# Collaborative sanding arm for curved wood

## Who and why
- A rental firm places sanding arms in small furniture workshops for weeks at a time.
- Workers sand bent parts by hand today. They want a robot arm that works beside them and carries an air sander over a curved surface at a controlled force.
- Units come back dusty and knocked, and must go out again quickly.

## Volume and cost
- 500 a year.
- Parts cost: at most €10,000 for arm, sander, force sensing and work holder. The control box is separate.

## The work
- Bent laminated ash, 170 mm wide, 22 mm thick, about 810 mm from end to end, with about 120 mm between crest and hollow.
- Sanded from above with 75 mm discs. The underside may be drilled; the upper face must stay unmarked.

## Performance
- Payload: 5 kg at the tool flange, at full reach.
- Reach: at least 800 mm from shoulder axis to tool flange.
- Pressing force: up to 150 N, downward.
- Joint speed: at least 150°/s when repositioning the sander.
- It holds its pose when power fails.

## Fits and supplies
- Slotted table: four M10 bolts on a 200 mm square for the arm, four M8 bolts at 80 × 240 mm for the work holder.
- The arm's fixed foot stays within 300 × 300 mm.
- Tool flange to ISO 9409-1-50-4-M6.
- 48 V DC, 500 W; air at 6 bar through an 8 mm hose.

## Use and upkeep
- Complete set at most 40 kg, for two people to carry in.
- Arm sealed to IP65 against wood dust and washing down.
- No joint wiring outside; the air hose may be.
- Whatever holds a joint without power, and its position sensors, can be changed with hand tools while the arm stands on its table.
- Collaborative operation to ISO 10218-1 and ISO/TS 15066.

The designer's answer:

## What the work asks of the arm

The pad must lie square to a surface that climbs and falls, so position and tilt take five axes. A sixth turns the tool about its own axis, which keeps the air hose out of the way.

Two load cases matter. The first is 5 kg held at full reach: 5 × 9.81 × 0.914 = 45 N m at the shoulder, before the arm's own weight. The second is 150 N of pressing. With the tool axis 0.924 m from the shoulder axis, that gives 139 N m, but upward, so the arm's weight works against it.

## An arm beside the work, not a frame over it

A gantry would carry the force easily. It would also need posts around an 810 mm strip, which breaks the 300 mm foot limit and shuts the worker out. A jointed arm on a 250 mm square plate leaves the table open.

The links sit side by side, not in forks. A forked elbow stops early and needs its own castings. With side-stepping links, five axes can turn 360° each way and the elbow 160°, and one housing shape serves several joints.

Shoulder to elbow is 80 + 280 + 80 = 440 mm, and elbow to wrist 75 + 232 + 58 = 365 mm. The flange face lies 109 mm past the wrist yaw axis, which gives 914 mm.

## Two joint sizes

One joint size throughout would be cheapest to stock. But a large joint in its housing weighs an estimated 4.0 kg and a small one 1.9 kg. Three large ones in the wrist would add 6.3 kg at about 0.83 m, or 51 N m, and overload the shoulder. Six sizes would multiply dies and spares. So there are three large joints and three small ones.

Each has a frameless motor and a 100:1 strain-wave gear, because both leave the centre hollow. At about 70% efficiency the large motor's 2 N m becomes 2 × 100 × 0.7 = 140 N m, and the small one's 0.56 N m becomes 39. At 3,000 rpm the output turns at 180°/s.

With estimated link masses, the shoulder needs about 136 N m for 5 kg on top of the sensor and sander. That is barely inside 140, too close for estimates to show. At the wrist pitch axis, pressing acts 119 mm off centre: 150 × 0.119 = 18 N m against 39.

Spring-applied brakes of 2 and 0.6 N m sit on the motor shafts. Through the gear the large one holds at least 200 N m.

## Carrying torque through thin faces

A hard stop on the large brake loads the joint with 2 × 100 / 0.7 = 286 N m. Every bolted face from the gear to the links must carry that by friction, so the dowels only clock the parts. The flexspline's six M8 screws at 16.5 mm radius give 6 × 25,000 × 0.15 × 0.0165 = 371 N m. The weakest faces hold 338 N m in a large joint, and 98 against 86 in a small one. The output runs in a crossed roller bearing, 60 × 90 × 13 mm in a large joint, clamped over picked shims.

Between links, ordinary bolted flanges would need heads outside the barrel or access from within. A two-piece band over a flat and a 20° coned flange needs only two screws. At 4 kN each it squeezes radially with 25 kN, and the cone turns that into about 36 kN along the axis. The seam is estimated to slip at 490 N m. A soft blue ring covers the band.

## Castings where the arm is hollow

Housings, tubes, base and forearm root are A356 castings round sand cores, with 3 to 3.5 mm walls over most of the links. Milling such curved hollows from solid would waste most of the block. Each housing is needed 1,500 times a year, which pays for a gravity die. Base, forearm root and both tubes are needed 500 times, so they are sand cast. Machining is kept to seats, spigots and seams.

The forearm's waist is 63 mm outside and 56.6 mm inside, a section modulus of 8,560 mm³. Even the full 286 N m would stress it to 33 MPa, and A356 yields at about 80 as cast. The housings, opened for their caps, still need this sum.

Most module parts are turned from 6061, or from 7075 where screws and races load them hard. Shafts are 42CrMo4 with ground journals. Caps are moulded PC-ABS. Their seams slant, so a housing stays closed above its branch and opens low on the other side for service.

## Feeling the wood

Torque sensors in six joints would measure force everywhere, at six times the parts. Pressing needs one good measurement close to the pad, so a bought six-axis sensor sits between flange and sander. It is rated at 300 N, because one for 150 N would have nothing in reserve at full pressing force. Motor currents and two encoders a joint serve hand guiding and collision sensing.

The sander hangs on two 80 mm square plates. Four corner screws release it while the sensor stays put.

## Wires inside, air outside

Three 2.4 mm leads pass through each hollow joint. Grommets hold both ends, and waves between them hold at least 3 mm of slack, of which a full turn uses about 1.2 mm. An 8 mm air hose would fill most of the wrist's 9 mm bore and would not twist, so it runs outside under two straps. A short lead from the tool flange also loops round the force sensor.

Each joint has its own drive board. A chopper and braking resistor in the base absorb the energy of a stop.

## Holding a bent strip from below

Clamps would mark the upper face and stand in the pad's way. Four 6 mm pins enter the strip from below instead. They all lean 20°, so the strip lifts off along them but cannot slide or tip. The 8 mm plate stands on one 120 mm box tube. A load of 150 N over either foot, up to 230 mm beyond the tube, bends it by about 0.7 mm, and one at the strip's free end bends it more. I chose it for the low mass, but how far the free end sinks, and whether force control follows, must still be worked out.

## Building and mending

Each module is built and set on the bench, then screwed into its housing from the mouth. Links go up from the base: spigot, dowels, band, ring. Plugs and caps follow, then flange, sensor and sander.

For service, the cap comes off with three screws. Board, encoder bracket and brake then come out from the rear, while motor and gear stay closed. In the wrist, the centre plug is 12.85 mm wide and the bracket's bearing has a 12 mm bore, so the contacts must first be pushed out of that plug.

## Check against the brief

**Met by design:**
- Reach is 914 mm against 800 and the foot plate 250 mm square against 300. The flange's four M6 threads on 50 mm, table bolts at 200 × 200 and 80 × 240 mm, 48 V supply and 8 mm air connection fit.
- Joint wiring is inside. Brake and encoders are changed with hand tools, but the links beyond must be propped while a brake is out.
- The upper face of the work is untouched.
- The set weighs an estimated 33 kg against 40.

**Open until worked out or tested:**
- The motors allow 180°/s against 150. With the sander alone the shoulder carries about 91 N m, and 91 × 3.14 / 0.7 = 408 W at the motor shaft. When several joints move at once, they are slowed to stay within 500 W. Whether they keep 150°/s must be worked out with all losses; if not, the buyer must be asked for more power.
- The model's sanding path covers only part of the strip. Whether the pad can lie square on all of the upper face must be worked out.
- There are no mechanical end stops; the controller guards the leads. Under ISO 10218-1 its limits must then be safety-rated, which isn't shown.
- 5 kg on top of the sander at 914 mm leaves the shoulder motor almost no reserve, so the links' masses must be worked out from the model, and cut if need be, before a heat run. A bent wrist can carry the flange out to 805 + √(119² + 109²) = 966 mm, where this load slightly exceeds the rating, so the controller must keep it inside 914 mm.
- 150 N downward is met on paper: it leaves the shoulder about 48 N m net, and is half the force sensor's rating. The same force upward at full reach would need about 230 N m, beyond the 204 N m peak, and is not allowed.
- IP65 needs its test.
- The brakes hold the pose when power fails only if the gears survive the stop, which their maker has yet to confirm.

**Not costed:** the limit of €10,000. Every part must be priced before release.

**Trade-off I keep:**
- Full payload at full reach and full speed would draw more than 610 W, so the control box slows that move.

## Not yet safe beside a worker

Collaborative operation is not met yet. Besides the open points above, three things hold up release to any workshop:
- At 180°/s the stretched arm's flange moves at 3.14 × 0.914 = 2.9 m/s, and the pad presses with 150 N where a trapped hand may take 140. ISO/TS 15066 allows neither contact, so a safety-rated scanner must slow the arm when somebody comes near and stop it before they reach the pad, unless they hold an enabling switch to guide it slowly by hand with the air off.
- A hard brake stop exceeds the peak rating of both gear sizes, with 286 against 204 N m and 86 against 70, and when power fails the drives cannot ramp down first. A broken gear would drop its link past the brake, so the gear maker must confirm momentary ratings above 286 and 86 N m.
- Releasing a brake by hand needs 48 V, so a dead supply could leave someone pinned. The control box needs a battery that frees one brake at a time from outside the arm, while someone holds up the links beyond that joint. The model still lacks this battery, as well as the scanner and the enabling switch. Still to be worked out are the scanner's place and the distances at which it slows and stops the arm, a place for the switch near the tool with its wiring into both stop channels, and a way to lift a single brake from outside while those channels keep the drives off.

The collaborative standards then still need their tests, and sensing collisions by motor current is coarser than joint torque sensors.

design.py (build123d, millimetres) builds the pieces and their assembly, and ends with product, the parts list, where each made piece names the folder of its shop programs. Its other words: bodies: what moves as one, the first standing still; joins: how the copies of a body hold; joints: a tree, each at 0 in the pose drawn; couples: gears, screws, belts and cables; cables: drawn only; order: each copy with the way it comes from, and how far; show: about six seconds of the product at work; stands: false if it is held, hung or bolted down; mounted: what a wall, door or bench holds; yearly: how many are made in a year; spec: the ratings, loads, sizes and flows of such a product; drives: what moves each axis; tools: tool points with their payload. Part 1 of 4:

FILE: design.py
"""Six-axis collaborative arm for 5 kg, with a wrist force sensor and an air sander, over a bent wooden strip."""

import math
from bisect import bisect
from collections import defaultdict
from dataclasses import dataclass, replace
from functools import cache, partial

from build123d import *


class Sizes:
    """A set of named sizes."""

    def __init__(self, **sizes):
        vars(self).update(sizes)


# ---------------------------------------------------------------- axes
POSE = dict(A1=15.5, A2=16, A3=107.5, A4=-22, A5=108, A6=-37)
RANGE = dict(A1=360, A2=360, A3=160, A4=360, A5=360, A6=360)  # each way
RATIO, SPEED, PAYLOAD = 100, 180, 5

# ---------------------------------------------------------------- seams
# A joint is measured along its axis from the face of its housing: +z runs to the cap, and the output leaves at -z.
WALL, UPPER_ARM_WALL, FOREARM_WALL, TUBE_END = 3, 3.5, 3.2, 5  # of the housings, the upper arm, the forearm with its root, and the tubes' ends
SEAM_GAP = 0.5
RING_T, RING_EDGE = 2, 0.8
RING_GRIP = 0.6  # a blue ring's bore is this much under its groove
# Under each blue ring a band in two halves wedges the flanges of two links together
# Both flanges and the band's groove are cut to +-0.05 in width. The band can close by 0.7 on its cone, which takes up 0.25: 0.15 for those three, and 0.1 for the squeeze
FLANK, BAND_LIP, BAND_PLAY, BAND_SLIT, BAND_SEAT = 20, 1, 1.4, 3, 6
SEAM_DOWELS = (45, 135, 225, 300)  # uneven, so that a link goes on one way only
LEAD_IN, EDGE = 0.5, 0.3
SLIP, LAND_SLIP = 0.04, 0.1  # off the diameter of a spigot or a bonded part; off the land that runs in a lip seal
PRESS, JOURNAL = 0.02, 0.01  # interference of a motor bearing in aluminium; of that bearing on its shaft (k5), and of the thin tube bearing in its bracket
PIN_SLIP = 0.05  # a dowel's sliding hole is this much over its size; two reamed holes hold their distance to +-0.05
DIAMOND_L, DIAMOND_LAND = 4, 0.3  # a diamond pin's head, and its two lands in diameters: it takes up 0.15 each way between two locating holes
FLAT_SLIP = 0.15  # off the width across a rotor shaft's flats; under the wave generator the adhesive fills it
SHIM_T, NIP = 0.3, 0.04  # each race's shim is picked from 0.2 to 0.4, in steps of 0.02, so that its clamp plate nips the race by this much
DOWEL_D, DOWEL_L, DOWEL_IN = 3, 8, 4.5
GASKET_T, GASKET_FREE, CAP_WALL = 1, 1.5, 2.5  # the foam is squeezed by a third when the cap stands on its posts
RIB_ANGLES, RIB_T, RIB_W, RIB_IN, RIB_PLAY, RIB_DRAFT = (50, 100, 140), 1.2, 3.5, 4, 0.4, 0.6  # a cap's ribs, on each side; their tongues enter the housing
CORD, BASE_CORD, SQUEEZE, GLAND_W, GLAND_BACK = 1, 1.5, 0.2, 1.3, 2.2  # O-rings; a groove's width is in cords
LIP_GRIP, SEAL_GRIP = 0.4, 0.2  # a seal's lip is under its shaft, and a rubber case over its bore, by this much

# ---------------------------------------------------------------- joint modules
SEAL_W, TUBE_SEAL_W = 3.5, 3
HUB_Z, HUB_RIM_H, HUB_RIM_T, SHOULDER_R = 3.5, 2, 1.5, 0.4  # where output plate and flange meet, the rim that centres them, and the root of the inner race's two shoulders
MOTOR_SPIGOT = 5
CLAMP_Z, ROLLER_Z, CLAMP_LIP, BOSS_PILOT = 4.5, 7, 2, 0.8
FRONT_WALL, SHAFT_SEAL_W, WINDING, WINDING_RECESS_W = 12, 4, 4, 12
ROTOR_RIM, ROTOR_WEB, ROTOR_HUB = 4.5, 4, 3  # the large rotor: magnets with their yoke, and the web and hub that carry them
FIN_GAP, FIN_PITCH, FIN_FLOOR = 3, 4.5, 2
SHIELD_H, SHIELD_SPIGOT, SHIELD_SEAT, SHIELD_RIM = 10, 1.5, 3.3, 1.5  # the seat is the metal under its screws' heads; the rim centres the brake inside it and the bracket outside
WASHER_T, SPRING_GAP, END_FLOAT = 0.5, 1, 0.2
BRAKE_H, BRAKE_LEAD_Z = 13, 9
STACK_PCD, STACK_ANGLE, BOARD_SPACER, SPACER_AF = 58, 60, 10, 5.5  # three rows of spacers carry board and cap
BRACKET_T, LEG_T, LEG_ANGLE, LEG_SPAN = 5, 6, 80, 24
CODE_RING_D, CODE_RING_T, CODE_HUB_D, SET_SCREW = 39, 2, 28, (2.5, 3)
HEAD_T, HEAD_GAP, HEAD_ANGLE, HEAD_SPAN, HEAD_R = 3.5, 0.8, 240, 72, (15, 26)
HEAD_SCREW_R, HEAD_SCREW_SPAN, HEAD_PIN, HEAD_PIN_SPAN = 23, 22, (2, 10), 9
BRACKET_H = BRAKE_H + 1 + CODE_RING_T + HEAD_GAP + HEAD_T
SIGNAL_D, LANE_D, BEND_R = 1.8, 2.4, 7.5
LANES = ((-2.6, "red rubber"), (0, "blue rubber"), (2.6, "black rubber"))  # side by side: 48 V, bus and stop lines, 0 V
LEAD_ANGLE, BRAKE_LEAD, OUTPUT_HEAD_LEAD, MOTOR_HEAD_LEAD, KEY_LEAD = 120, 30, 210, 270, 330  # where the leads reach the drive board
WINDING_LEAD, WINDING_LEAD_D, LEAD_NOTCH = 165, 1.5, 6
GROMMET_WALL, GROMMET_COLLAR, LEAD_GRIP, CUP_DEPTH, CUP_FLOOR, CUP_WALL = 0.75, 0.8, 0.2, 4.3, 2, 1.5
BOARD_T, BOARD_BORE, FLAT_R = 1.6, 15, 29.5  # a harness plug passes the bore, and between a flat and the housing
# Micro-Fit 3.0: the header's length and height, what the mated plug adds and what enters, and the header's pegs
HEADER_L, HEADER_H, PLUG_L, PLUG_NOSE, PEG_D, PEG_BEHIND, PEG_PITCH = 9.9, 7.4, 7.6, 6.4, 3, 4.6, 4.7
PLUG_H, NOSE_H, LATCH_W, LATCH_T, CATCH_X, CATCH_H = 6.8, 5.6, 3.4, 1.1, -10.5, 0.7
SIDE_PLUG_R, MOTOR_PLUG_R, CENTRE_PLUG_R, CENTRE_ANGLE = 30, 28.5, 12, 240  # where the leads leave each plug
SIGNAL_SOCKET, WINDING_SOCKET, BRAKE_SOCKET, SIGNAL_INSET, SIGNAL_Z = (6.3, 6, 3), (6.3, 4, 3), (6.3, 7.7, 3.4), 1.5, 1.5  # JST SH and PicoBlade, side entry, mated
CRESTS, FAN_OUT, LOOP_R, LOOP_Z, BOW = 7, 4.5, 10.5, -16, 24  # the harness: waves in a centre tube, the straight behind a plug, and its loops in front of a hub


def family(**sizes):
    """The large or the small joints, with the stations of their seams."""
    f = Sizes(**sizes)
    f.sleeve_z = 2 * f.split_z
    f.band_z = f.sleeve_z + SEAM_GAP
    f.ring_w = -f.sleeve_z - 2 * SEAM_GAP - 2 * BAND_LIP
    return f


LARGE = family(
    name="large", d=120, groove=117, split_z=-5.5, branch_z=67, branch_x=80, length=153, seam_z=109, seam_slope=0.5,
    skin=((60, 0), (61.8, 30), (62.5, 65), (61.8, 100), (60.2, 130), (58.5, 146)), blend=(5, 9),
    flange=98, flat_t=3, coned_t=2, neck=92, spigot=76, spigot_bore=68, ledge_z=-16, seam_pin=(4, 10), dowel_r=42.5, band_m=4, band_l=16, band_x=54,
    land=100, seal=110, mouth=108, seat_z=22, seat_to=30, pilot=93, mount_pcd=100, mount_screws=10, mount_m=4, mount_l=20, clamp_z=12,
    roller=(60, 90, 13), roller_grams=300, shoulder=66, clamp_t=5.5, plate_bore=68, hub_pcd=51, hub_angles=(-12, 12), hub_m=5, hub_l=16, hub_seat=-4.5, hub_dowel_r=26.8,
    boss=44, boss_t=9, boss_pcd=33, boss_m=8, boss_l=20, boss_pin=(4, 12), boss_pin_r=16, boss_pin_in=3,
    bearing="6805", bearing_grams=22, shaft=(25, 37, 7), shaft_seal=32, shaft_bore=19, tube=(18, 14), tube_bearing=("6703", 17, 23, 4),
    brake=66, brake_pcd=56, brake_nm=2, brake_grams=270, lead_d=4, lane_r=51, flats=(), wave=2.5, board="Drive board large", board_d=90, post=8, post_top=144.4)
SMALL = family(
    name="small", d=86, groove=83, split_z=-5, branch_z=61, branch_x=58, length=147, seam_z=100, seam_slope=0.75,
    skin=((43, 0), (43.8, 28), (44, 52), (43.6, 95), (42.9, 147)), blend=(9, 9),
    flange=68, flat_t=2.7, coned_t=1.8, neck=62, spigot=48, spigot_bore=40, ledge_z=-14, seam_pin=(3, 8), dowel_r=28, band_m=3, band_l=12, band_x=37.7,
    land=70, seal=80, mouth=78.5, seat_z=17, seat_to=24, pilot=66, mount_pcd=72, mount_screws=8, mount_m=3, mount_l=16, clamp_z=10.5,
    roller=(45, 61, 8), roller_grams=80, shoulder=50, clamp_t=4, plate_bore=42, hub_pcd=33, hub_angles=(0,), hub_m=5, hub_l=16, hub_seat=-3.5, hub_dowel_r=19,
    boss=30, boss_t=6, boss_pcd=22.5, boss_m=5, boss_l=16, boss_pin=(3, 10), boss_pin_r=11, boss_pin_in=2.5,
    bearing="6804", bearing_grams=18, shaft=(20, 32, 7), shaft_seal=26, shaft_bore=14, tube=(13, 9), tube_bearing=("6701", 12, 18, 4),
    brake=50, brake_pcd=43, brake_nm=0.6, brake_grams=140, lead_d=3, lane_r=37.5, flats=(0, LEAD_ANGLE), wave=1.8, board="Drive board", board_d=68, post=12, post_top=137.4)


def gear_size(**sizes):
    """One size of joint, with the stations that follow from its gear and its motor."""
    g = Sizes(**sizes)
    g.cup_z = ROLLER_Z + g.family.roller[2]
    g.boss_z = g.cup_z + CLAMP_LIP
    g.gear_z = g.cup_z + g.gear_l
    g.motor_pilot = g.spline + 1
    g.web_z = g.gear_z + g.spline_grip - g.spline_l
    g.floor_z = g.gear_z + FRONT_WALL
    g.stator_z = g.floor_z - g.winding_recess + 0.5
    g.rotor_z = g.floor_z + 3.5
    g.motor_z = g.stator_z + g.stator_l + g.winding_room
    g.brake_z = g.motor_z + g.shield_t
    g.rear_bearing_z = g.brake_z - SHIELD_H
    g.bracket_z = g.brake_z + BRACKET_H
    g.board_z = g.bracket_z + BRACKET_T + BOARD_SPACER
    g.tube_z = g.bracket_z + BRACKET_T + HEAD_T + HEAD_GAP + CODE_RING_T
    return g


# Cup-type strain-wave sets and frameless motors
# Cups and circular splines have catalogue sizes; the gear maker bores and taps the flexspline's boss and the wave generator to order.
# Both motors are wound for 0.17 N m an ampere, which is 44 V of back EMF at 3000 rpm. The gear passes 70% of their torque.
# The large motor has a stack of 22 and magnets 57 across and 24 long: its rated 2 N m are a shear of 16 kPa on them. Holding the payload at full reach takes 1.9 N m.
# A stop on the brake puts 286 N m on a large joint and 86 on a small one. Every screwed face bears that by a friction of 0.15 alone, so the dowels only clock it.
# Its screws are class 12.9, tightened to 25 kN (M8), 9.7 (M5), 5 (M4) and 2.8 (M3). Large and small, the faces slip at:
# flexspline 371 and 98 N m, output plate 445 and 144, circular spline 338 and 136, module flange 375 and 121.
G25 = gear_size(size=25, family=LARGE, rated=140, peak=204, gear_l=32, cup=63, spline=85, spline_w=11, spline_pcd=75, spline_screws=12, spline_m=4, spline_l=25, spline_grip=6, room=82.5,
                body=92, stator=80, stator_l=30, rotor=57, winding_recess=1.5, winding_room=2, shield_t=4.5, shield_pcd=85, motor_nm=(2, 2.9), gear_grams=(200, 90, 130), motor_grams=(420, 210))
G17 = gear_size(size=17, family=SMALL, rated=39, peak=70, gear_l=25, cup=44, spline=60, spline_w=8, spline_pcd=54, spline_screws=12, spline_m=3, spline_l=16, spline_grip=4.5, room=57.5,
                body=65, stator=50, stator_l=22, rotor=30, winding_recess=0, winding_room=8, shield_t=6, shield_pcd=58.5, motor_nm=(0.56, 1), gear_grams=(75, 35, 50), motor_grams=(145, 30))

# ---------------------------------------------------------------- links
PLATE_W, PLATE_T, PLATE_CORNER, PLATE_BOLT_PITCH = 250, 20, 4, 200
BASE_H, BASE_TURN, BASE_D, FOOT_D, FOOT_T, FOOT_PCD = 87, 105, 118, 150, 10, 132
FOOT_PIN, FOOT_PIN_IN = (6, 10), 6  # two dowels are pressed into the plate, and the foot slides over them
BASE_BORE, COVER_D, COVER_T, COVER_PCD, COVER_RECESS = 94, 116, 3, 106, 4.5
INLET_Z, INLET_M, INLET_FLAT, BASE_BOARD_D, BASE_BOARD_PCD, INLET_SOCKET_X, BASE_SPACER = 52, 20, 57, 84, 72, 27, 20
RESISTOR, RESISTOR_HOLES, RESISTOR_LUG, RESISTOR_ENDS, RESISTOR_X, RESISTOR_PLUG_R = (16, 50, 16), (21.4, 39.7), (7.6, 10.3, 2.5), 71, -6, 37.5  # a 50 W aluminium case
THERMOSTAT, THERMOSTAT_TAB, THERMOSTAT_X, THERMOSTAT_PLUG = (16, 10, 4.5), 1.2, 12, 38.5
UPPER_ARM_L = 280
UPPER_ARM_SKIN = ((60, 0), (57.6, 21), (52.8, 41), (47.4, 70), (44, 104), (42.5, 140))  # to the waist; the other half mirrors it
FOREARM_L = 232
FOREARM_SKIN = ((43, 0), (40, 30), (34, 72), (31.5, 116))
ROOT = Sizes(branch_z=60, branch_x=75, length=125, skin=((60, -LARGE.sleeve_z), (62, 32), (62.5, 55), (61.5, 85), (58.5, 109)), dome=(46, 121), blend=(6, 5))
# The large cap's crown: height, radius at the four corners, radius at the four facets. Its side ends in a crease, from which a bevel runs to the rim of the dish
CROWN, CROWN_RIM = ((137, 59.5, 58.3), (142.5, 58.7, 56.9), (148, 57.5, 55.2)), (47.5, 45)
FACET_START = (0, 0, 0, 0, 0, 0.1, 0.4, 0.8)  # how far the facets are drawn in below the crown, in steps of 8
RECESS, RECESS_DEPTH, BADGE_T = (45, 42.5), 3, 1
WRIST_CAP_EDGE, KEY_D, KEY_RECESS, KEY_H, KEY_HOLE = 4, 43, 1, 4, 8
WELL_D, WELL_FLOOR = 7, 2

# ---------------------------------------------------------------- flange and tool, measured from the face of the last housing
FLANGE_D, FLANGE_SEAM, FLANGE_END, FLANGE_FACE = 85, -19, -43, -48
ISO_RIM, ISO_RECESS, ISO_RECESS_DEPTH, ISO_PCD, ISO_PIN = 63, 31.5, 6, 50, 6  # ISO 9409-1-50-4-M6
FLANGE_SPIGOT, FLANGE_DOWEL_ANGLE, SLEEVE_BORE, BOARD_POCKET = 4, 120, 58, 42
FLANGE_BORE, FLANGE_PCD, FLANGE_FLOOR, TOOL_BOARD_D, TOOL_BOARD_PCD, TOOL_LEAD_X, TOOL_PLUG_ANGLE = 64, 74, -35, 60, 53, 20, 90
TOOL_SPACER_D, TOOL_SPACER_L, TOOL_SPACER_IN = 5, 4, 1  # each stands in a seat in the flange's floor
TOOL_BOARD_Z = FLANGE_FLOOR - TOOL_SPACER_IN + TOOL_SPACER_L
PORT_Z, PORT_FLAT, PORT_H = -29, 40.5, 11
SENSOR_D, SENSOR_FROM, SENSOR_LINE, SENSOR_TO = 77, -57, -73, -80
SENSOR_PCD, SENSOR_TOOL_PCD, SENSOR_PILOT, SENSOR_DOWEL_ANGLE, SENSOR_SLOT = 69, 42, 20, 20, 4
GLAND_ANGLE, GLAND_Z, GLAND_R = 210, -67, 43.5
NECK_D, SQUARE_W, SQUARE_FROM, SQUARE_SEAM, SQUARE_TO, SQUARE_PITCH, SQUARE_CORNER = 64, 80, -91, -101, -112, 66, 1.5
SANDER_TURN, SANDER_W, SANDER_PITCH, SANDER_TO, SHROUD_FROM, SHROUD_TO, SHROUD_D, SKIRT_D = 45, 57, 40, -163, -171, -192, 64, 75
AIR_Z, AIR_Y, AIR_X, EXHAUST_Y, SILENCER_L = -143, -17, 38, 14, 21
PAD_D, PAD_FROM, PAD_EDGE, PAD_TO, DISC_T, ORBIT = 75, -196, -206, -209, 3.5, 2
HOSE_D, STRAP_T, STRAP_RIB = 8, 2.5, 1
ARM_STRAP = Sizes(z=126, w=24, r=43, angle=160, hose_angle=0, ribs=5)
FOREARM_STRAP = Sizes(z=116, w=22, r=31.6, angle=-145, hose_angle=60, ribs=1)
SADDLE_L, SADDLE_W, SADDLE_H, SADDLE_AHEAD, SADDLE_PANEL = 42, 40, 58, 9, (14, 26)

# ---------------------------------------------------------------- the work and its fixture
WOOD_Y, WOOD_W, WOOD_T = -630, 170, 22
WOOD_LINE = ((-326, 40), (-300, 104), (-250, 159), (-174, 177), (-56, 149), (70, 99), (176, 67), (272, 59.5), (388, 89), (482, 170))  # middle of the strip
WOOD_FEET, WOOD_PIN_PITCH, WOOD_PIN, WOOD_PIN_OUT, WOOD_PIN_LEAN, WOOD_HOLE = (-322, 253), 100, (6, 20), 13, 20, 6.2  # two pins under each foot
FIXTURE_X, FIXTURE_Y, FIXTURE_L, FIXTURE_W, FIXTURE_T, FIXTURE_CORNER = -32, -574, 630, 280, 8, 10
FIXTURE_SCREWS, SPARE_HOLES = ((50, 70), (50, -10), (50, -90), (37, -126)), (250, 110)  # each screw on both sides; pitch of the small holes
BLOCK_W, BLOCK_H, BLOCK_WALL, BLOCK_COVER_T, BLOCK_COVER_Z = 120, 40, 6, 3, 13
BLOCK_WINDOW_W, BLOCK_WINDOW_H, BLOCK_WINDOW_R = 56, 6, 5  # the cover's window is a notch over the table
TABLE_BOLT_PITCH = (80, 240)  # for M8 bolts in the table's slots, which a spanner reaches through the block's ends

# ---------------------------------------------------------------- screws and holes
PITCH = {2: 0.4, 2.5: 0.45, 3: 0.5, 4: 0.7, 5: 0.8, 6: 1, 8: 1.25, 20: 1.5}
CLEARANCE = {2: 2.4, 2.5: 2.9, 3: 3.4, 4: 4.5, 5: 5.5, 6: 6.6, 8: 9, 10: 11}
CAP_HEAD = {2: 3.8, 2.5: 4.5, 3: 5.5, 4: 7, 5: 8.5, 6: 10, 8: 13}
COUNTERBORE = {2.5: 5, 3: 6, 4: 7.5, 5: 9, 6: 11, 8: 14, 10: 18}
NOTCH = {3: 6, 4: 8}  # room for a head, open to the rim
HEX_KEY = {2: 1.5, 2.5: 2, 3: 2.5, 4: 3, 5: 4, 6: 5, 8: 6}
SUNK_HEAD = 2.24  # ISO 10642, times the thread
DRILL_POINT = 140
FLIP = Rot(180, 0, 0)
UP = (Align.CENTER, Align.CENTER, Align.MIN)


@dataclass(frozen=True)
class Holes:
    """Equal holes. Each place is a mouth, with +Z out of the metal."""

    kind: str  # drill, tap, ream, or sink for a mouth alone
    places: tuple
    d: float
    depth: float
    through: bool = True
    counterbore: tuple = ()  # diameter, depth
    countersink: float = 0
    pitch: float = 0

    @property
    def drill_d(self):
        return {"tap": round(self.d - self.pitch, 2), "ream": round(self.d - 0.2, 1)}.get(self.kind, self.d)

    @property
    def drill_depth(self):
        """The full diameter of the drill reaches this deep."""
        return self.depth + {"tap": 2 * self.pitch, "ream": 0.6}.get(self.kind, 0) * (not self.through)

    def seats(self):
        """Where the heads of its screws bear."""
        return [place * Pos(0, 0, -self.counterbore[1] if self.counterbore else 0) for place in self.places]


def clear(places, m, depth, counterbore=0, countersunk=False):
    return Holes("drill", tuple(places), CLEARANCE[m], depth, counterbore=(COUNTERBORE[m], counterbore) if counterbore else (), countersink=round(SUNK_HEAD * m, 2) * countersunk)


def tapped(places, m, depth, through=False, pitch=0):
    """A blind thread runs two pitches past the depth that its screw takes."""
    pitch = pitch or PITCH[m]
    return Holes("tap", tuple(places), m, depth + 2 * pitch * (not through), through, pitch=pitch)


def reamed(places, d, depth, through=False):
    return Holes("ream", tuple(places), d, depth, through)


def sliding(places, d, depth, through=False):
    """Reamed holes that slide over dowels which are pressed into the other piece."""
    return reamed(places, round(d + PIN_SLIP, 2), depth, through)


def broken(places, d):
    """The broken mouths of holes that lie open to the hand."""
    return Holes("sink", tuple(places), d, EDGE, False, countersink=round(d + 2 * EDGE, 2))


def spot(r, angle, z=0):
    return Vector(r * math.cos(math.radians(angle)), r * math.sin(math.radians(angle)), z)


def bolt_circle(count, pcd, z, start=0, way=1):
    """Places on a circle about Z, facing +Z or -Z."""
    return [Pos(spot(pcd / 2, start + 360 * k / count, z)) * (FLIP if way < 0 else Pos()) for k in range(count)]


def pin_place(pcd, angle, z, way):
    """One place on a circle about Z, with its X away from the axis, as a slot or a diamond pin's relief lies."""
    return Rot(0, 0, angle) * bolt_circle(1, pcd, z, 0, way)[0]


def bolt_square(pitch, z, way=1):
    return bolt_circle(4, pitch * math.sqrt(2), z, 45, way)


def radial(count, d, z, start=0):
    """Places round a cylinder, facing outward."""
    return [Rot(0, 0, start + 360 * k / count) * Pos(d / 2, 0, z) * Rot(0, 90, 0) for k in range(count)]


def chamfered(points):
    """Radius and height of an outline whose points are diameter, height and perhaps a chamfer."""
    flat, out = [Vector(p[0] / 2, p[1]) for p in points], []
    for k, (point, here) in enumerate(zip(points, flat)):
        sides = (flat[k - 1], flat[(k + 1) % len(flat)])
        out += [here + (side - here).normalized() * point[2] for side in sides] if len(point) > 2 else [here]
    return [(p.X, p.Y) for p in out]


def half_section(points, frame=Pos()):
    """The sketch of a turned shape, to be revolved about the frame's Z."""
    return Face(Wire.make_polygon([(r, 0, z) for r, z in chamfered(points)])).moved(frame)


def ring_section(outside, bore, start, end, chamfer=0):
    return [(d, z, chamfer) if chamfer else (d, z) for d, z in ((bore, start), (outside, start), (outside, end), (bore, end))]


def gland(cord):
    """Width and depth of an O-ring's groove."""
    return GLAND_W * cord, (1 - SQUEEZE) * cord


def hole_tool(h):
    """What one hole takes out of the metal, from a little above its mouth."""
    over = 2 if h.countersink or h.d >= 8 else 0.1
    if h.counterbore:
        side = [(h.counterbore[0], over), (h.counterbore[0], -h.counterbore[1]), (h.d, -h.counterbore[1])]
    elif h.countersink:
        side = [(h.countersink, over), (h.countersink, 0), (h.d, (h.d - h.countersink) / 2)]
    else:
        side = [(h.d, over)]
    point = h.drill_d / 2 / math.tan(math.radians(DRILL_POINT / 2))
    if h.through:
        side += [(h.d, -h.depth - 0.1), (0, -h.depth - 0.1)]
    elif h.kind == "sink":
        side += [(0, -h.countersink / 2)]
    elif h.kind == "drill":
        side += [(h.d, -h.depth), (0, -h.depth)]
    else:
        side += [(h.d, -h.depth), (h.drill_d, -h.depth), (h.drill_d, -h.drill_depth), (0, -h.drill_depth - point)]
    return Solid.revolve(half_section([(0, over), *side]), 360, Axis.Z)


def cut_holes(patterns):
    """Cuts each pattern of holes into the part that is being built."""
    for holes in patterns.values():
        with Locations(*holes.places):
            add(hole_tool(holes), mode=Mode.SUBTRACT)


def cut_notches(seats, width, height):
    """Cuts room for a screw's head or a lead over each seat, open toward the seat's +X."""
    with BuildSketch(mode=Mode.PRIVATE) as notch:
        SlotCenterPoint((width, 0), (0, 0), width)
    for seat in seats:
        extrude(notch.face().moved(seat), height, dir=Plane(seat).z_dir, mode=Mode.SUBTRACT)


def break_edge(d, frame):
    """Breaks the outer edge of a round end face. The frame lies on that face, with its Z into the metal."""
    along = Plane(frame)
    revolve(half_section([(d - 2 * EDGE, 0), (d + 1, 0), (d + 1, EDGE + 0.5)], frame), Axis(along.origin, along.z_dir), mode=Mode.SUBTRACT)


def sector(radii, angle, span):
    """The sketch of a piece of a flat ring."""
    inner, outer = ([spot(r, angle + k * span / 2) for k in (-1, 0, 1)] for r in radii)
    return Face(Wire([Edge.make_three_point_arc(*inner), Edge.make_line(inner[2], outer[2]), Edge.make_three_point_arc(*outer[::-1]), Edge.make_line(outer[0], inner[0])]))


# ================================================================ seams between links
def branch(link):
    """The frame of the joint or tube that stands on a link's branch."""
    return Pos(link.branch_x, 0, link.branch_z) * Rot(0, 90, 0)


def flank_z(f, d):
    """The height of the coned flank at a diameter."""
    return round(f.split_z + f.coned_t + (f.flange - d) / 2 * math.tan(math.radians(FLANK)), 3)


def sleeve_end(f):
    """The neck and the flat-backed flange in which a sleeve ends"""
    back = f.split_z - f.flat_t
    return [(f.neck, f.sleeve_z), (f.neck, back), (f.flange, back), (f.flange, f.split_z)]


def sleeve_outside(f):
    return [(0, f.sleeve_z), *sleeve_end(f), (0, f.split_z)]


def sleeve_shoulder(f, frame):
    return frame * Pos(0, 0, f.sleeve_z) * FLIP


def sleeve_bore(f, stock=0):
    """The bore that centres an output plate or a tube by its spigot"""
    mouth = [(f.spigot - 2 * stock, 0)] if stock else [(f.spigot + 2 * LEAD_IN, 0), (f.spigot + 2 * LEAD_IN, f.split_z), (f.spigot, f.split_z - LEAD_IN)]
    return [(0, 0), *mouth, (f.spigot - 2 * stock, f.ledge_z - 1), (0, f.ledge_z - 1)]


def seam_dowels(f, z, way, frame=Pos()):
    return [frame * place for angle in SEAM_DOWELS for place in bolt_circle(1, 2 * f.dowel_r, z, angle, way)]


def sleeve_holes(f, frame=Pos(), name="seam"):
    d, length = f.seam_pin
    return {f"{name} dowels": sliding(seam_dowels(f, f.split_z, 1, frame), d, length - DOWEL_IN + 0.5)}


def rim_holes(f, frame=Pos(), name="seam"):
    return {f"{name} dowels": reamed(seam_dowels(f, f.split_z, -1, frame), f.seam_pin[0], DOWEL_IN)}


def spigot_gland(d, z):
    """The groove for an O-ring round a spigot."""
    width, depth = gland(CORD)
    outside, root, start, end = d - SLIP, d - 2 * depth, z - width / 2, z + width / 2
    return [(outside, start), (root, start), (root, end), (outside, end)]


def rim_gland(f):
    """Its O-ring seals a seam. No hole passes it"""
    return spigot_gland(f.spigot, f.split_z - GLAND_BACK)


def rim_end(f):
    """The spigot, the coned flange and the neck in which an output plate or a tube ends"""
    return [(f.spigot - SLIP, f.band_z, LEAD_IN), *rim_gland(f), (f.spigot - SLIP, f.split_z), (f.flange, f.split_z),
            (f.flange, flank_z(f, f.flange)), (f.neck, flank_z(f, f.neck)), (f.neck, 0)]


def band_section(f):
    """Inside, the groove that wedges both flanges; outside, that for the blue ring."""
    bore, root, back, low, high = f.neck + BAND_PLAY, f.flange + BAND_PLAY, f.split_z - f.flat_t, f.band_z, -SEAM_GAP
    return [(bore, low, EDGE), (f.d, low, EDGE), (f.d, low + BAND_LIP), (f.groove, low + BAND_LIP), (f.groove, high - BAND_LIP), (f.d, high - BAND_LIP), (f.d, high, EDGE),
            (bore, high, EDGE), (bore, flank_z(f, bore)), (root, flank_z(f, root)), (root, back), (bore, back)]


def band_place(f, side, y, way):
    return Pos(side * f.band_x, y, f.split_z) * Rot(-90 * way, 0, 0)


def band_holes(f):
    """Each half has a screw in one end, and the other half's thread in the other."""
    face = BAND_SLIT / 2
    return {"screw": clear([band_place(f, 1, face, -1)], f.band_m, BAND_SEAT - face), "thread": tapped([band_place(f, -1, face, -1)], f.band_m, f.band_l - BAND_SEAT - face)}


def band_seat(f):
    return band_place(f, 1, BAND_SEAT, 1)


def make_clamp_band(f):
    """One half of a seam's band

    At 4 kN a screw and a friction of 0.15 the large band presses its flanges together with 36 kN: they open at 780 N m and, with the band, slip at 490 N m.
    The small one, at 2.2 kN a screw, gives 20 kN, 290 N m and 185 N m. Four dowels back the friction up.
    A band that bears on its cone leaves 4 or more in its two slits together, which a feeler proves; it would bottom at 3.2.
    """
    with BuildPart() as band:
        revolve(half_section(band_section(f)), Axis.Z)
        split(bisect_by=Plane((0, BAND_SLIT / 2, 0), z_dir=(0, 1, 0)), keep=Keep.TOP)
        cut_holes(band_holes(f))
        cut_notches([band_seat(f)], NOTCH[f.band_m], f.d / 2)
    return band.part


def mouth_bore(f, stock=0):
    """The mouth of a housing: seat of the lip seal, room for the module's flange, and its pilot"""
    front = [(f.mouth - 2 * stock, -1)] if stock else [(f.seal + 2 * LEAD_IN, -1), (f.seal + 2 * LEAD_IN, 0), (f.seal, LEAD_IN), (f.seal, SEAL_W), (f.mouth, SEAL_W)]
    pilot = (f.pilot - 2 * stock, f.seat_z - stock) if stock else (f.pilot, f.seat_z, LEAD_IN)
    return [(0, -1), *front, (f.mouth - 2 * stock, f.seat_z - stock), pilot, (f.pilot - 2 * stock, f.seat_to + 1), (0, f.seat_to + 1)]


def mount_places(f, z, way=-1):
    return bolt_circle(f.mount_screws, f.mount_pcd, z, 180 / f.mount_screws, way)


def module_dowels(f, z, way=-1):
    return [place for angle in (180, 360 / f.mount_screws) for place in bolt_circle(1, f.mount_pcd, z, angle, way)]


def mouth_holes(f):
    return {"module screws": tapped(mount_places(f, f.seat_z), f.mount_m, f.seat_to - f.seat_z, through=True), "module dowels": reamed(module_dowels(f, f.seat_z), DOWEL_D, DOWEL_IN)}


# ================================================================ skins
def skin_curve(rows, wall=0):
    return Edge.make_spline([Vector(r - wall, 0, z) for r, z in rows])


@cache
def skin_table(rows):
    return skin_curve(rows).positions([k / 200 for k in range(201)])


def radius_at(rows, z):
    table = skin_table(rows)
    k = min(max(bisect([p.Z for p in table], z), 1), len(table) - 1)
    a, b = table[k - 1], table[k]
    return a.X + (b.X - a.X) * (z - a.Z) / (b.Z - a.Z)


def to_axis(*edges):
    """The sketch between a curve and the Z axis."""
    a, b = edges[0] @ 0, edges[-1] @ 1
    return Face(Wire([*edges, *Wire.make_polygon([b, (0, 0, b.Z), (0, 0, a.Z), a], close=False).edges()]))


def skin_between(rows, start, end, wall=0):
    """The sketch of a stretch of a barrel, or of the room inside its wall."""
    heights = [start + (end - start) * k / 12 for k in range(13)]
    return to_axis(skin_curve([(radius_at(rows, z), z) for z in heights], wall))


def blend(link, branch_r, start, wall=0):
    """The flowing root of a branch: from a circle across it at x = start, out to a saddle just under the barrel's skin."""
    count, steps, (front, rear) = 40, 6, link.blend
    barrel_r, branch_r = radius_at(link.skin, link.branch_z) - wall, branch_r - wall
    spread = (branch_r + (front + rear) / 2) / barrel_r
    flank = min(math.asin(min(spread, 1)), math.radians(84))
    ribs = []
    for k in range(count):
        s, c = math.sin(2 * math.pi * k / count), math.cos(2 * math.pi * k / count)
        ring = Vector(start, branch_r * s, link.branch_z - branch_r * c)
        z = link.branch_z - (branch_r + (front + rear) / 2 - (rear - front) / 2 * c) * c * (1 + 0.08 * s * s)
        turn, r = spread * s + (flank - spread) * s ** 3, radius_at(link.skin, z) - wall
        corner = Vector(min((r + 0.5 - math.sin(turn) * ring.Y) / math.cos(turn), start - 2), ring.Y, ring.Z)
        ribs.append((ring, corner, spot(r - 0.25, math.degrees(turn), z)))
    loop = lambda points: Wire([Edge.make_spline(points, periodic=True, parameters=list(range(count + 1)))])
    loops = [loop([a * (1 - t) ** 2 + b * 2 * t * (1 - t) + c * t * t for a, b, c in ribs]) for t in (k / steps for k in range(steps + 1))]
    foot = loop([Vector(-4, 0.8 * p.Y, link.branch_z + 0.8 * (p.Z - link.branch_z)) for _, _, p in ribs])
    return Solid(Shell([*Shell.make_loft(loops).faces(), *Shell.make_loft([loops[-1], foot], True).faces(), Face(loops[0]), Face(foot)])).fix()


def seam_plane(f, lift=0):
    """The slanted face on which a housing carries its gasket and cap."""
    return Plane((0, 0, f.seam_z), x_dir=(1, 0, f.seam_slope), z_dir=(-f.seam_slope, 0, 1)).offset(lift)


@cache
def housing_skin(f):
    with BuildPart() as skin:
        revolve(to_axis(skin_curve(f.skin)), Axis.Z)
        add(blend(f, f.d / 2, f.branch_x + f.sleeve_z))
    return skin.part


@cache
def housing_room(f):
    """The cored room behind the module's seat"""
    with BuildPart() as room:
        revolve(to_axis(skin_curve(f.skin, WALL)), Axis.Z)
        add(blend(f, f.d / 2, f.branch_x + f.ledge_z, WALL))
        split(bisect_by=Plane.XY.offset(f.seat_to), keep=Keep.TOP)
    return room.part


def housing_holes(f):
    return {**mouth_holes(f), **sleeve_holes(f, branch(f))}


def make_housing(f):
    """A barrel for one joint module, with a branch that sits on the neighbouring joint or tube."""
    across = Plane(branch(f))
    with BuildPart() as housing:
        add(housing_skin(f))
        revolve(half_section(sleeve_outside(f), branch(f)), Axis(across.origin, across.z_dir))
        split(bisect_by=seam_plane(f), keep=Keep.BOTTOM)
        add(housing_room(f), mode=Mode.SUBTRACT)
        revolve(half_section(mouth_bore(f)), Axis.Z, mode=Mode.SUBTRACT)
        revolve(half_section(sleeve_bore(f), branch(f)), Axis(across.origin, across.z_dir), mode=Mode.SUBTRACT)
        for face in (Pos(), sleeve_shoulder(f, branch(f))):
            break_edge(f.d, face)
        cut_holes(housing_holes(f))
    return housing.part


@cache
def root_body(wall=0):
    """The closed barrel of the forearm's root with its branch, or the room inside them."""
    side = skin_curve(ROOT.skin, wall)
    end = Edge.make_tangent_arc((0, 0, ROOT.length - wall), (1, 0, 0), (ROOT.dome[0] - wall / 4, 0, ROOT.dome[1] - wall))
    corner = Edge.make_spline([side @ 1, end @ 1], [side % 1, -(end % 1)])
    with BuildPart() as body:
        revolve(Face(Wire([side, corner, end, *Wire.make_polygon([end @ 0, (0, 0, (side @ 0).Z), side @ 0], close=False).edges()])), Axis.Z)
        add(blend(ROOT, SMALL.d / 2, ROOT.branch_x + (SMALL.ledge_z if wall else SMALL.sleeve_z), wall))
        if wall:
            split(bisect_by=Plane.XY.offset(-LARGE.ledge_z + 0.5), keep=Keep.TOP)
    return body.part


def root_holes():
    return {**sleeve_holes(LARGE, FLIP, "elbow"), **sleeve_holes(SMALL, branch(ROOT), "forearm")}


def make_forearm_root():
    across = Plane(branch(ROOT))
    with BuildPart() as root:
        add(root_body())
        revolve(half_section(sleeve_outside(LARGE), FLIP), Axis.Z)
        revolve(half_section(sleeve_outside(SMALL), branch(ROOT)), Axis(across.origin, across.z_dir))
        add(root_body(FOREARM_WALL), mode=Mode.SUBTRACT)
        revolve(half_section(sleeve_bore(LARGE), FLIP), Axis.Z, mode=Mode.SUBTRACT)
        revolve(half_section(sleeve_bore(SMALL), branch(ROOT)), Axis(across.origin, across.z_dir), mode=Mode.SUBTRACT)
        for f, frame in ((LARGE, FLIP), (SMALL, branch(ROOT))):
            break_edge(f.d, sleeve_shoulder(f, frame))
        cut_holes(root_holes())
    return root.part


def waisted(rows, length):
    """Rows that run to the waist, carried on to the far end, and out to both seams."""
    half = ((rows[0][0], -SEAM_GAP / 2), *rows[1:])
    return (*half, *((r, length - z) for r, z in half[-2::-1]))


def spigot_outside(f):
    return [(0, f.band_z), *rim_end(f), (0, 0)]


def spigot_bore(f):
    """The bore through a tube's spigot, which widens into the tube"""
    return [(0, f.band_z - 1), (f.spigot_bore, f.band_z - 1), (f.spigot_bore, -1), (f.spigot + 4, 3), (f.neck, TUBE_END + 0.5), (0, TUBE_END + 0.5)]


def waisted_tube(name, f, skin, length, wall):
    return Sizes(name=name, family=f, rows=waisted(skin, length), length=length, wall=wall, ends=(Pos(), Pos(0, 0, length) * FLIP))


ARM_TUBE = waisted_tube("Upper arm", LARGE, UPPER_ARM_SKIN, UPPER_ARM_L, UPPER_ARM_WALL)
FOREARM_TUBE = waisted_tube("Forearm", SMALL, FOREARM_SKIN, FOREARM_L, FOREARM_WALL)


def tube_room(t):
    return skin_between(t.rows, TUBE_END, t.length - TUBE_END, t.wall)


def tube_holes(t):
    return {**rim_holes(t.family, t.ends[0], "near"), **rim_holes(t.family, t.ends[1], "far")}


def make_tube(t):
    """The upper arm or the forearm: a waisted tube with a spigot at each end."""
    with BuildPart() as arm:
        revolve(skin_between(t.rows, 0, t.length), Axis.Z)
        revolve(tube_room(t), Axis.Z, mode=Mode.SUBTRACT)
        for end in t.ends:
            revolve(half_section(spigot_outside(t.family), end), Axis.Z)
            revolve(half_section(spigot_bore(t.family), end), Axis.Z, mode=Mode.SUBTRACT)
            break_edge(t.family.d, end)
        cut_holes(tube_holes(t))
    return arm.part


# ================================================================ caps and rings
def facet_loop(z, corner, facet):
    """A circle that is drawn in on four sides."""
    count = 32
    points = [spot(corner - (corner - facet) * math.sin(4 * math.pi * k / count) ** 2, 360 * k / count, z) for k in range(count)]
    return Wire([Edge.make_spline(points, periodic=True, parameters=list(range(count + 1)))])


def recess_body(grow=0):
    """The dish in the large cap's end, or the wall under it."""
    (corner, facet), top = RECESS, LARGE.length
    return Solid.make_loft([facet_loop(top - RECESS_DEPTH - grow, corner - 3 + grow / 2, facet - 3 + grow / 2), facet_loop(top + 1, corner + 1 + 1.4 * grow, facet + 1 + 1.4 * grow)], True)


def well_body(f, grow=0):
    """The sunk seat of a cap screw, or the wall round it"""
    floor = f.post_top + (0 if grow else WELL_FLOOR)
    return Solid.make_cone(WELL_D / 2 + grow, WELL_D / 2 + grow + 0.4, f.length + 1 - floor, Plane.XY.offset(floor))


def stack_places(z, way=1):
    return bolt_circle(3, STACK_PCD, z, STACK_ANGLE, way)


@cache
def cap_body(f, wall=0):
    """A cap's outer shape, or the room inside its wall, from below the lowest point of its seam."""
    start = f.seam_z - f.seam_slope * f.d / 2 - 6
    if f is SMALL:
        with BuildPart() as body:
            revolve(skin_between(f.skin, start, f.length - wall, wall), Axis.Z)
            fillet(body.edges().sort_by(Axis.Z)[-1], WRIST_CAP_EDGE - wall)
        return body.part
    side = [(start + 8 * k, r, r - drawn_in) for k, drawn_in in enumerate(FACET_START) for r in [radius_at(f.skin, start + 8 * k)]]
    *rows, (crease, corner, facet) = *side, *CROWN
    loops = [facet_loop(z, corner - wall, facet - wall) for z, corner, facet in (*rows, (crease - 0.7 * wall, corner, facet))]
    rim = facet_loop(f.length - wall, *(r - wall / 4 for r in CROWN_RIM))
    return Solid(Shell([*Shell.make_loft(loops).faces(), *Shell.make_loft([loops[-1], rim], True).faces(), Face(loops[0]), Face(rim)])).fix()


def cap_hollows(f):
    """What is sunk into a cap from outside."""
    wells = [place * shape for place in stack_places(0) for shape in (well_body(f), Solid.make_cylinder(CLEARANCE[3] / 2, WELL_FLOOR + 1, Plane.XY.offset(f.post_top)))]
    if f is LARGE:
        return [recess_body(), *wells]
    return [Solid.make_cylinder(KEY_D / 2 + 0.2, 3, Plane.XY.offset(f.length - KEY_RECESS)), Solid.make_cylinder(KEY_HOLE / 2, CAP_WALL + 1.5, Plane.XY.offset(f.length - KEY_RECESS - CAP_WALL)), *wells]


def rib_stations(f):
    """For each rib of a cap: its frame where it crosses the seam, just inside the housing's wall."""
    for angle in (side * a for a in RIB_ANGLES for side in (1, -1)):
        z = f.seam_z + f.seam_slope * spot(f.d / 2 - WALL, angle).X
        yield Rot(0, 0, angle) * Pos(radius_at(f.skin, z) - WALL - RIB_PLAY, 0, z)


def rib_blade(f, station):
    """A drafted blade from the tongue's tip up to the cap's end, and out through its wall."""
    rise = f.length - station.position.Z
    grow = (rise + RIB_IN) * math.tan(math.radians(RIB_DRAFT))
    loops = [Wire.make_polygon([(-RIB_W - g, -RIB_T / 2 - g, z), (10, -RIB_T / 2 - g, z), (10, RIB_T / 2 + g, z), (-RIB_W - g, RIB_T / 2 + g, z)]) for g, z in ((0, -RIB_IN), (grow, rise))]
    return Solid.make_loft(loops, True).moved(station)


@cache
def cap_tongues(f):
    """The ends of the ribs, which locate the cap in its housing. They lean inward, as a lead-in"""
    flank = Plane((0, 0, 0), z_dir=(1, 0, -0.12))
    return [rib_blade(f, station).split(Plane(station * flank.location), Keep.BOTTOM).split(seam_plane(f, GASKET_T), Keep.BOTTOM) for station in rib_stations(f)]


@cache
def cap_room(f):
    under_dish = recess_body(CAP_WALL) if f is LARGE else Solid.make_cone(KEY_D / 2 + 0.5, KEY_D / 2 + 2.5, 2, Plane.XY.offset(f.length - KEY_RECESS - CAP_WALL))
    with BuildPart() as room:
        add(cap_body(f, CAP_WALL))
        add(under_dish, mode=Mode.SUBTRACT)
        with Locations(*stack_places(0)):
            add(well_body(f, 1.6), mode=Mode.SUBTRACT)
        for station in rib_stations(f):
            add(rib_blade(f, station), mode=Mode.SUBTRACT)
    return room.part


def make_cap(f):
    with BuildPart() as cap:
        add(cap_body(f))
        add(cap_room(f), mode=Mode.SUBTRACT)
        split(bisect_by=seam_plane(f, GASKET_T), keep=Keep.TOP)
        add(cap_tongues(f))
        for hollow in cap_hollows(f):
            add(hollow, mode=Mode.SUBTRACT)
    return cap.part


def gasket_loop(f, wall):
    """Where the barrel, less a wall, meets the seam plane; drawn flat."""
    stretch, points = math.hypot(1, f.seam_slope), []
    for angle in range(0, 360, 10):
        r = f.d / 2
        for _ in range(3):
            r = radius_at(f.skin, f.seam_z + f.seam_slope * spot(r, angle).X) - wall
        points.append((spot(r, angle).X * stretch, spot(r, angle).Y))
    return Wire([Edge.make_spline([Vector(p) for p in points], periodic=True)])


def make_gasket(f):
    """Self-adhesive; it stays on the cap."""
    with BuildPart() as gasket:
        extrude(Face(gasket_loop(f, 0.3), [gasket_loop(f, WALL)]), GASKET_FREE, dir=(0, 0, 1))
    return gasket.part


def make_badge():
    """The self-adhesive plate in the large cap's dish; it peels off to bare the screws."""
    with BuildPart() as badge:
        extrude(Face(facet_loop(0, RECESS[0] - 3.3, RECESS[1] - 3.3)), BADGE_T, dir=(0, 0, 1))
    return badge.part


def make_blank():
    """Closes the key's recess in a wrist cap that has no key"""
    with BuildPart() as blank:
        Cylinder(KEY_D / 2, KEY_RECESS, align=UP)
    return blank.part


def make_blue_ring(f):
    with BuildPart() as ring:
        revolve(half_section(ring_section(f.groove + 2 * RING_T, f.groove - RING_GRIP, -f.ring_w / 2, f.ring_w / 2)), Axis.Z)
        fillet(ring.edges().filter_by(GeomType.CIRCLE).group_by(SortBy.RADIUS)[-1], RING_EDGE)
    return ring.part


# ================================================================ base
BASE_TOP = Pos(0, 0, BASE_H)
RESISTOR_PLACE, THERMOSTAT_PLACE = Pos(RESISTOR_X, 0), Pos(THERMOSTAT_X, 0) * Rot(0, 0, -90)


def base_section():
    f, (width, depth) = LARGE, gland(BASE_CORD)
    step = BASE_BORE + 1 + 2 * width
    top = [(BASE_D, f.sleeve_z, EDGE), *sleeve_end(f), (f.spigot, f.split_z, LEAD_IN), (f.spigot, f.ledge_z), (BASE_BORE, f.ledge_z - 6)]
    return [(COVER_D, 0, LEAD_IN), (FOOT_D, 0, LEAD_IN), (FOOT_D, FOOT_T, 1), (BASE_D, FOOT_T), *((d, BASE_H + z, *edge) for d, z, *edge in top),
            (BASE_BORE, COVER_RECESS + depth), (step, COVER_RECESS + depth), (step, COVER_RECESS), (COVER_D, COVER_RECESS)]


def foot_places(z, way=1):
    return bolt_circle(4, FOOT_PCD, z, 45, way)


def base_holes():
    inlet = Pos(INLET_FLAT, 0, INLET_Z) * Rot(0, 90, 0)
    return {"foot bolts": clear(foot_places(FOOT_T), 8, FOOT_T),
            "foot dowels": sliding(bolt_circle(2, FOOT_PCD, 0, 0, -1), FOOT_PIN[0], FOOT_T, through=True),
            "cover screws": tapped(bolt_circle(4, COVER_PCD, COVER_RECESS, 0, -1), 3, 6),
            "inlet face": Holes("drill", (inlet * Pos(0, 0, 5),), INLET_M + 6, 5, through=False),
            "inlet thread": tapped([inlet], INLET_M, INLET_FLAT - BASE_BORE / 2 + 1.2, through=True),
            **sleeve_holes(LARGE, BASE_TOP)}


def make_base():
    with BuildPart() as base:
        revolve(half_section(base_section()), Axis.Z)
        cut_holes(base_holes())
    return base.part


def base_board_places(z):
    return bolt_circle(4, BASE_BOARD_PCD, z, 45)


def resistor_lugs(z):
    return [Pos(side * RESISTOR_HOLES[0] / 2, side * RESISTOR_HOLES[1] / 2, z) for side in (1, -1)]


def base_cover_holes():
    parts = [*(RESISTOR_PLACE * lug for lug in resistor_lugs(COVER_T)), THERMOSTAT_PLACE * Pos(0, 0, COVER_T)]
    return {"screws": clear(bolt_circle(4, COVER_PCD, 0, 0, -1), 3, COVER_T, countersunk=True),
            "spacers, resistor and thermostat": tapped([*base_board_places(COVER_T), *parts], 3, COVER_T, through=True)}


def make_base_cover():
    """Closes the base from below, carries its board and cools the braking resistor"""
    with BuildPart() as cover:
        Cylinder(COVER_D / 2 - 0.4, COVER_T, align=UP)
        cut_holes(base_cover_holes())
    return cover.part


def mounting_plate_holes():
    turn = Rot(0, 0, BASE_TURN)
    return {"table bolts": clear(bolt_square(PLATE_BOLT_PITCH, PLATE_T), 10, PLATE_T, 11),
            "foot bolts": tapped([turn * p for p in foot_places(PLATE_T)], 8, PLATE_T, through=True),
            "foot dowels": reamed([turn * p for p in bolt_circle(2, FOOT_PCD, PLATE_T)], FOOT_PIN[0], FOOT_PIN_IN)}


def mounting_plate_mouths():
    """Those on top, and those underneath."""
    return ({"the table bolts' heads": broken(bolt_square(PLATE_BOLT_PITCH, PLATE_T), COUNTERBORE[10])},
            {"table bolts": broken(bolt_square(PLATE_BOLT_PITCH, 0, -1), CLEARANCE[10]), "foot bolts": broken([Rot(0, 0, BASE_TURN) * p for p in foot_places(0, -1)], 8)})


def mounting_plate_sketch():
    with BuildSketch(mode=Mode.PRIVATE) as outline:
        RectangleRounded(PLATE_W, PLATE_W, PLATE_CORNER)
    return outline.face()


def make_mounting_plate():
    with BuildPart() as plate:
        extrude(mounting_plate_sketch(), PLATE_T, dir=(0, 0, 1))
        chamfer(plate.edges().filter_by(Plane.XY), EDGE)
        for holes in (mounting_plate_holes(), *mounting_plate_mouths()):
            cut_holes(holes)
    return plate.part


# ================================================================ made pieces of a joint module
def make_turned(section, holes=None):
    """A turned piece with its holes."""
    with BuildPart() as piece:
        revolve(half_section(section), Axis.Z)
        cut_holes(holes or {})
    return piece.part


def spline_places(g, z):
    return bolt_circle(g.spline_screws, g.spline_pcd, z, 0, -1)


def spline_pin(g, z, way=-1):
    """The circular spline's rim centres it, and one diamond pin clocks it."""
    return pin_place(g.spline_pcd, 180 / g.spline_screws, z, way)

def gear_housing_section(g):
    """Holds the outer race, on its shim, in front and the circular spline behind. It encloses the spline with its screws and its pin, so one O-ring behind them shuts the grease in."""
    f, end, race, floor = g.family, g.gear_z + MOTOR_SPIGOT - 0.5, g.family.roller[1], g.cup_z + SHIM_T
    return [(race, f.clamp_z, LEAD_IN), (f.mouth - 0.5, f.clamp_z, EDGE), (f.mouth - 0.5, f.seat_z, LEAD_IN), (f.pilot - SLIP, f.seat_z), (f.pilot - SLIP, f.seat_z + 6),
            (g.body, f.seat_z + 7), (g.body, end, EDGE), (g.motor_pilot, end, LEAD_IN), (g.motor_pilot, g.gear_z), (g.spline, g.gear_z - LEAD_IN),
            (g.spline, g.gear_z - g.spline_w), (g.cup + 2, g.gear_z - g.spline_w), (g.cup + 2, g.web_z), (g.room, g.web_z), (g.room, floor), (race, floor)]


def gear_housing_holes(g):
    f, web, floor, head = g.family, g.gear_z - g.spline_w - g.web_z, g.cup_z + SHIM_T, COUNTERBORE[g.spline_m]
    heads = {"the spline screws' heads": Holes("drill", tuple(spline_places(g, floor)), head, g.web_z - floor, through=False)} if g.spline_pcd + head > g.room else {}
    return {"module screws": clear(mount_places(f, f.clamp_z), f.mount_m, f.seat_z - f.clamp_z),
            "module dowels": sliding(module_dowels(f, f.clamp_z), DOWEL_D, f.seat_z - f.clamp_z, through=True),
            **heads, "spline screws": clear(spline_places(g, g.web_z), g.spline_m, web),
            "spline pin": sliding([spline_pin(g, g.web_z)], DOWEL_D, web, through=True)}


def make_gear_housing(g):
    return make_turned(gear_housing_section(g), gear_housing_holes(g))


def shield_places(g, z):
    return bolt_circle(3, g.shield_pcd, z, 30)


def winding_z(g):
    """Where the stator's rear winding head begins."""
    return g.stator_z + g.stator_l - WINDING


def stator_leads(f):
    """The motor's lead and that of the sensor in its winding. Their holes in the rear shield lie outside the brake and its rim."""
    return [Sizes(angle=angle, d=d, hole=d + 2 * GROMMET_WALL, r=(bracket_bore(f) + d) / 2 + GROMMET_WALL + 0.5) for angle, d in ((LEAD_ANGLE, f.lead_d), (WINDING_LEAD, WINDING_LEAD_D))]


def lead_notches(g):
    """Where the brake is as wide as the stator, the leads rise through notches in the motor housing's wall."""
    return [Rot(0, 0, lead.angle) * Pos(g.stator / 2 - 1, 0, winding_z(g)) for lead in stator_leads(g.family) if 2 * lead.r + lead.d > g.stator]


def grease_gland(g):
    return spigot_gland(g.motor_pilot, g.gear_z + GLAND_BACK)


def fin_stations(g):
    return [g.floor_z + FIN_PITCH * k for k in range(int((winding_z(g) - 1 - g.floor_z - FIN_GAP) // FIN_PITCH) + 1)]


def fin_root(g):
    return g.stator + 2 * FIN_FLOOR


def motor_housing_section(g):
    """A finned cup for the stator, with the shaft seal and the front bearing in its floor."""
    f, z = g.family, g.gear_z
    grooves = [p for a in fin_stations(g) for p in ((g.body, a), (fin_root(g), a), (fin_root(g), a + FIN_GAP), (g.body, a + FIN_GAP))]
    seat, bearing_z, stack_z = f.shaft[1] - PRESS, g.floor_z - f.shaft[2], g.stator_z + WINDING
    return [(f.shaft_seal, z, LEAD_IN), (g.motor_pilot - SLIP, z, LEAD_IN), *grease_gland(g), (g.motor_pilot - SLIP, z + MOTOR_SPIGOT), (g.body, z + MOTOR_SPIGOT, EDGE), *grooves, (g.body, g.motor_z, EDGE),
            (g.stator, g.motor_z, LEAD_IN), (g.stator, stack_z), (g.stator - 3, stack_z), (g.stator - 3, g.floor_z), (seat, g.floor_z, LEAD_IN), (seat, bearing_z),
            (f.shaft_seal - 1.5, bearing_z), (f.shaft_seal - 1.5, z + SHAFT_SEAL_W), (f.shaft_seal, z + SHAFT_SEAL_W)]


def motor_housing_holes(g):
    return {"spline screws": tapped(spline_places(g, g.gear_z), g.spline_m, g.spline_grip), "shield screws": tapped(shield_places(g, g.motor_z), 2.5, 5)}


def winding_recess(g):
    """The large motor's front winding head sinks into the floor, round the bearing."""
    return ring_section(g.stator - 3, g.stator - 3 - 2 * WINDING_RECESS_W, g.floor_z - g.winding_recess, g.floor_z)


def make_motor_housing(g):
    with BuildPart() as housing:
        revolve(half_section(motor_housing_section(g)), Axis.Z)
        if g.winding_recess:
            revolve(half_section(winding_recess(g)), Axis.Z, mode=Mode.SUBTRACT)
        cut_notches(lead_notches(g), LEAD_NOTCH, g.motor_z - winding_z(g))
        cut_holes(motor_housing_holes(g))
    return housing.part


def bracket_bore(f):
    return f.brake + 2 * SHIELD_RIM


def leg_places(f, z):
    return bolt_circle(3, bracket_bore(f) + LEG_T, z, LEG_ANGLE)


def brake_places(f, z):
    return bolt_circle(3, f.brake_pcd, z, STACK_ANGLE)


def washer_z(g):
    return g.rear_bearing_z + g.family.shaft[2]


def rear_shield_section(g):
    """The wave spring preloads the bearings through a washer on the outer ring. Round it stands a stop, which takes the gear's thrust before the code ring can reach its read head."""
    f, z = g.family, g.motor_z
    race, rim, top = f.shaft[1], bracket_bore(f) - SLIP, g.brake_z + SHIELD_RIM
    floor, stop = (washer_z(g) + WASHER_T + gap for gap in (SPRING_GAP, END_FLOAT))
    return [(race, g.rear_bearing_z, LEAD_IN), (race + 5, g.rear_bearing_z, EDGE), (race + 5, z - SHIELD_SPIGOT), (g.stator - SLIP, z - SHIELD_SPIGOT, LEAD_IN), (g.stator - SLIP, z),
            (g.body, z, EDGE), (g.body, g.brake_z, EDGE), (rim, g.brake_z), (rim, top, EDGE), (f.brake, top, EDGE), (f.brake, g.brake_z),
            (race - 7, g.brake_z), (race - 7, floor), (race - 2, floor), (race - 2, stop), (race, stop)]


def rear_shield_holes(g):
    f, through = g.family, g.shield_t + SHIELD_SPIGOT
    return {"shield screws": clear(shield_places(g, g.brake_z), 2.5, g.shield_t, g.shield_t - SHIELD_SEAT),
            "brake screws": tapped(brake_places(f, g.brake_z), 2.5, through, through=True),
            "bracket screws": tapped(leg_places(f, g.brake_z), 3, through if bracket_bore(f) < g.stator else g.shield_t, through=True),
            **{f"the {lead.d:g} mm lead": Holes("drill", (Pos(spot(lead.r, lead.angle, g.brake_z)),), lead.hole, through) for lead in stator_leads(f)}}


def make_rear_shield(g):
    return make_turned(rear_shield_section(g), rear_shield_holes(g))


def shaft_flats(g):
    """Width across the flats, and the stretches that have them: under the wave generator and under the brake's hub."""
    return g.family.shaft[0] - 2.5, ((g.gear_z - g.spline_w - 1, g.gear_z - 1), (g.brake_z + 0.5, g.brake_z + BRAKE_H + 1))


def rotor_shaft_section(g):
    f = g.family
    d, ((front, gear_seat), (brake_seat, ring_seat)) = f.shaft[0], shaft_flats(g)[1]
    end, rotor_z, stub, journal, seat = ring_seat + CODE_RING_T + HEAD_T, g.rotor_z, d - 1 - SLIP, d + JOURNAL, d + 3 - SLIP
    return [(f.shaft_bore, front), (stub, front, LEAD_IN), (stub, gear_seat), (journal, gear_seat, EDGE), (journal, g.floor_z), (seat, g.floor_z),
            (seat, rotor_z - 2), (d + 6, rotor_z - 2), (d + 6, rotor_z), (seat, rotor_z), (seat, g.rear_bearing_z, EDGE), (journal, g.rear_bearing_z),
            (journal, brake_seat, EDGE), (stub, brake_seat), (stub, ring_seat, EDGE), (d - 3 - SLIP, ring_seat), (d - 3 - SLIP, end, EDGE), (f.shaft_bore, end)]


def make_rotor_shaft(g):
    across, ((front, gear_seat), (brake_seat, ring_seat)) = shaft_flats(g)
    with BuildPart() as shaft:
        revolve(half_section(rotor_shaft_section(g)), Axis.Z)
        for start, end in ((front - 1, gear_seat), (brake_seat, ring_seat + HEAD_T + 3)):
            with Locations((0, 0, start)), GridLocations(0, across - FLAT_SLIP + 4, 1, 2):
                Box(across, 4, end - start, align=UP, mode=Mode.SUBTRACT)
    return shaft.part


def output_back_z(f):
    return ROLLER_Z + f.roller[2] + CLAMP_LIP - f.clamp_t


def boss_places(f, z):
    return bolt_circle(6, f.boss_pcd, z, 30, -1)


def hub_places(f, z):
    """One or two stand in each gap between the flexspline's screws."""
    return [place for angle in f.hub_angles for place in bolt_circle(6, f.hub_pcd, z, angle, -1)]


def boss_dowels(f, z, way):
    return bolt_circle(3, 2 * f.boss_pin_r, z, 0, way)


def hub_dowels(f, z, way):
    """Being unevenly spaced, they clock the output plate."""
    return [place for angle in (30, 150, 210) for place in bolt_circle(1, 2 * f.hub_dowel_r, z, angle, way)]
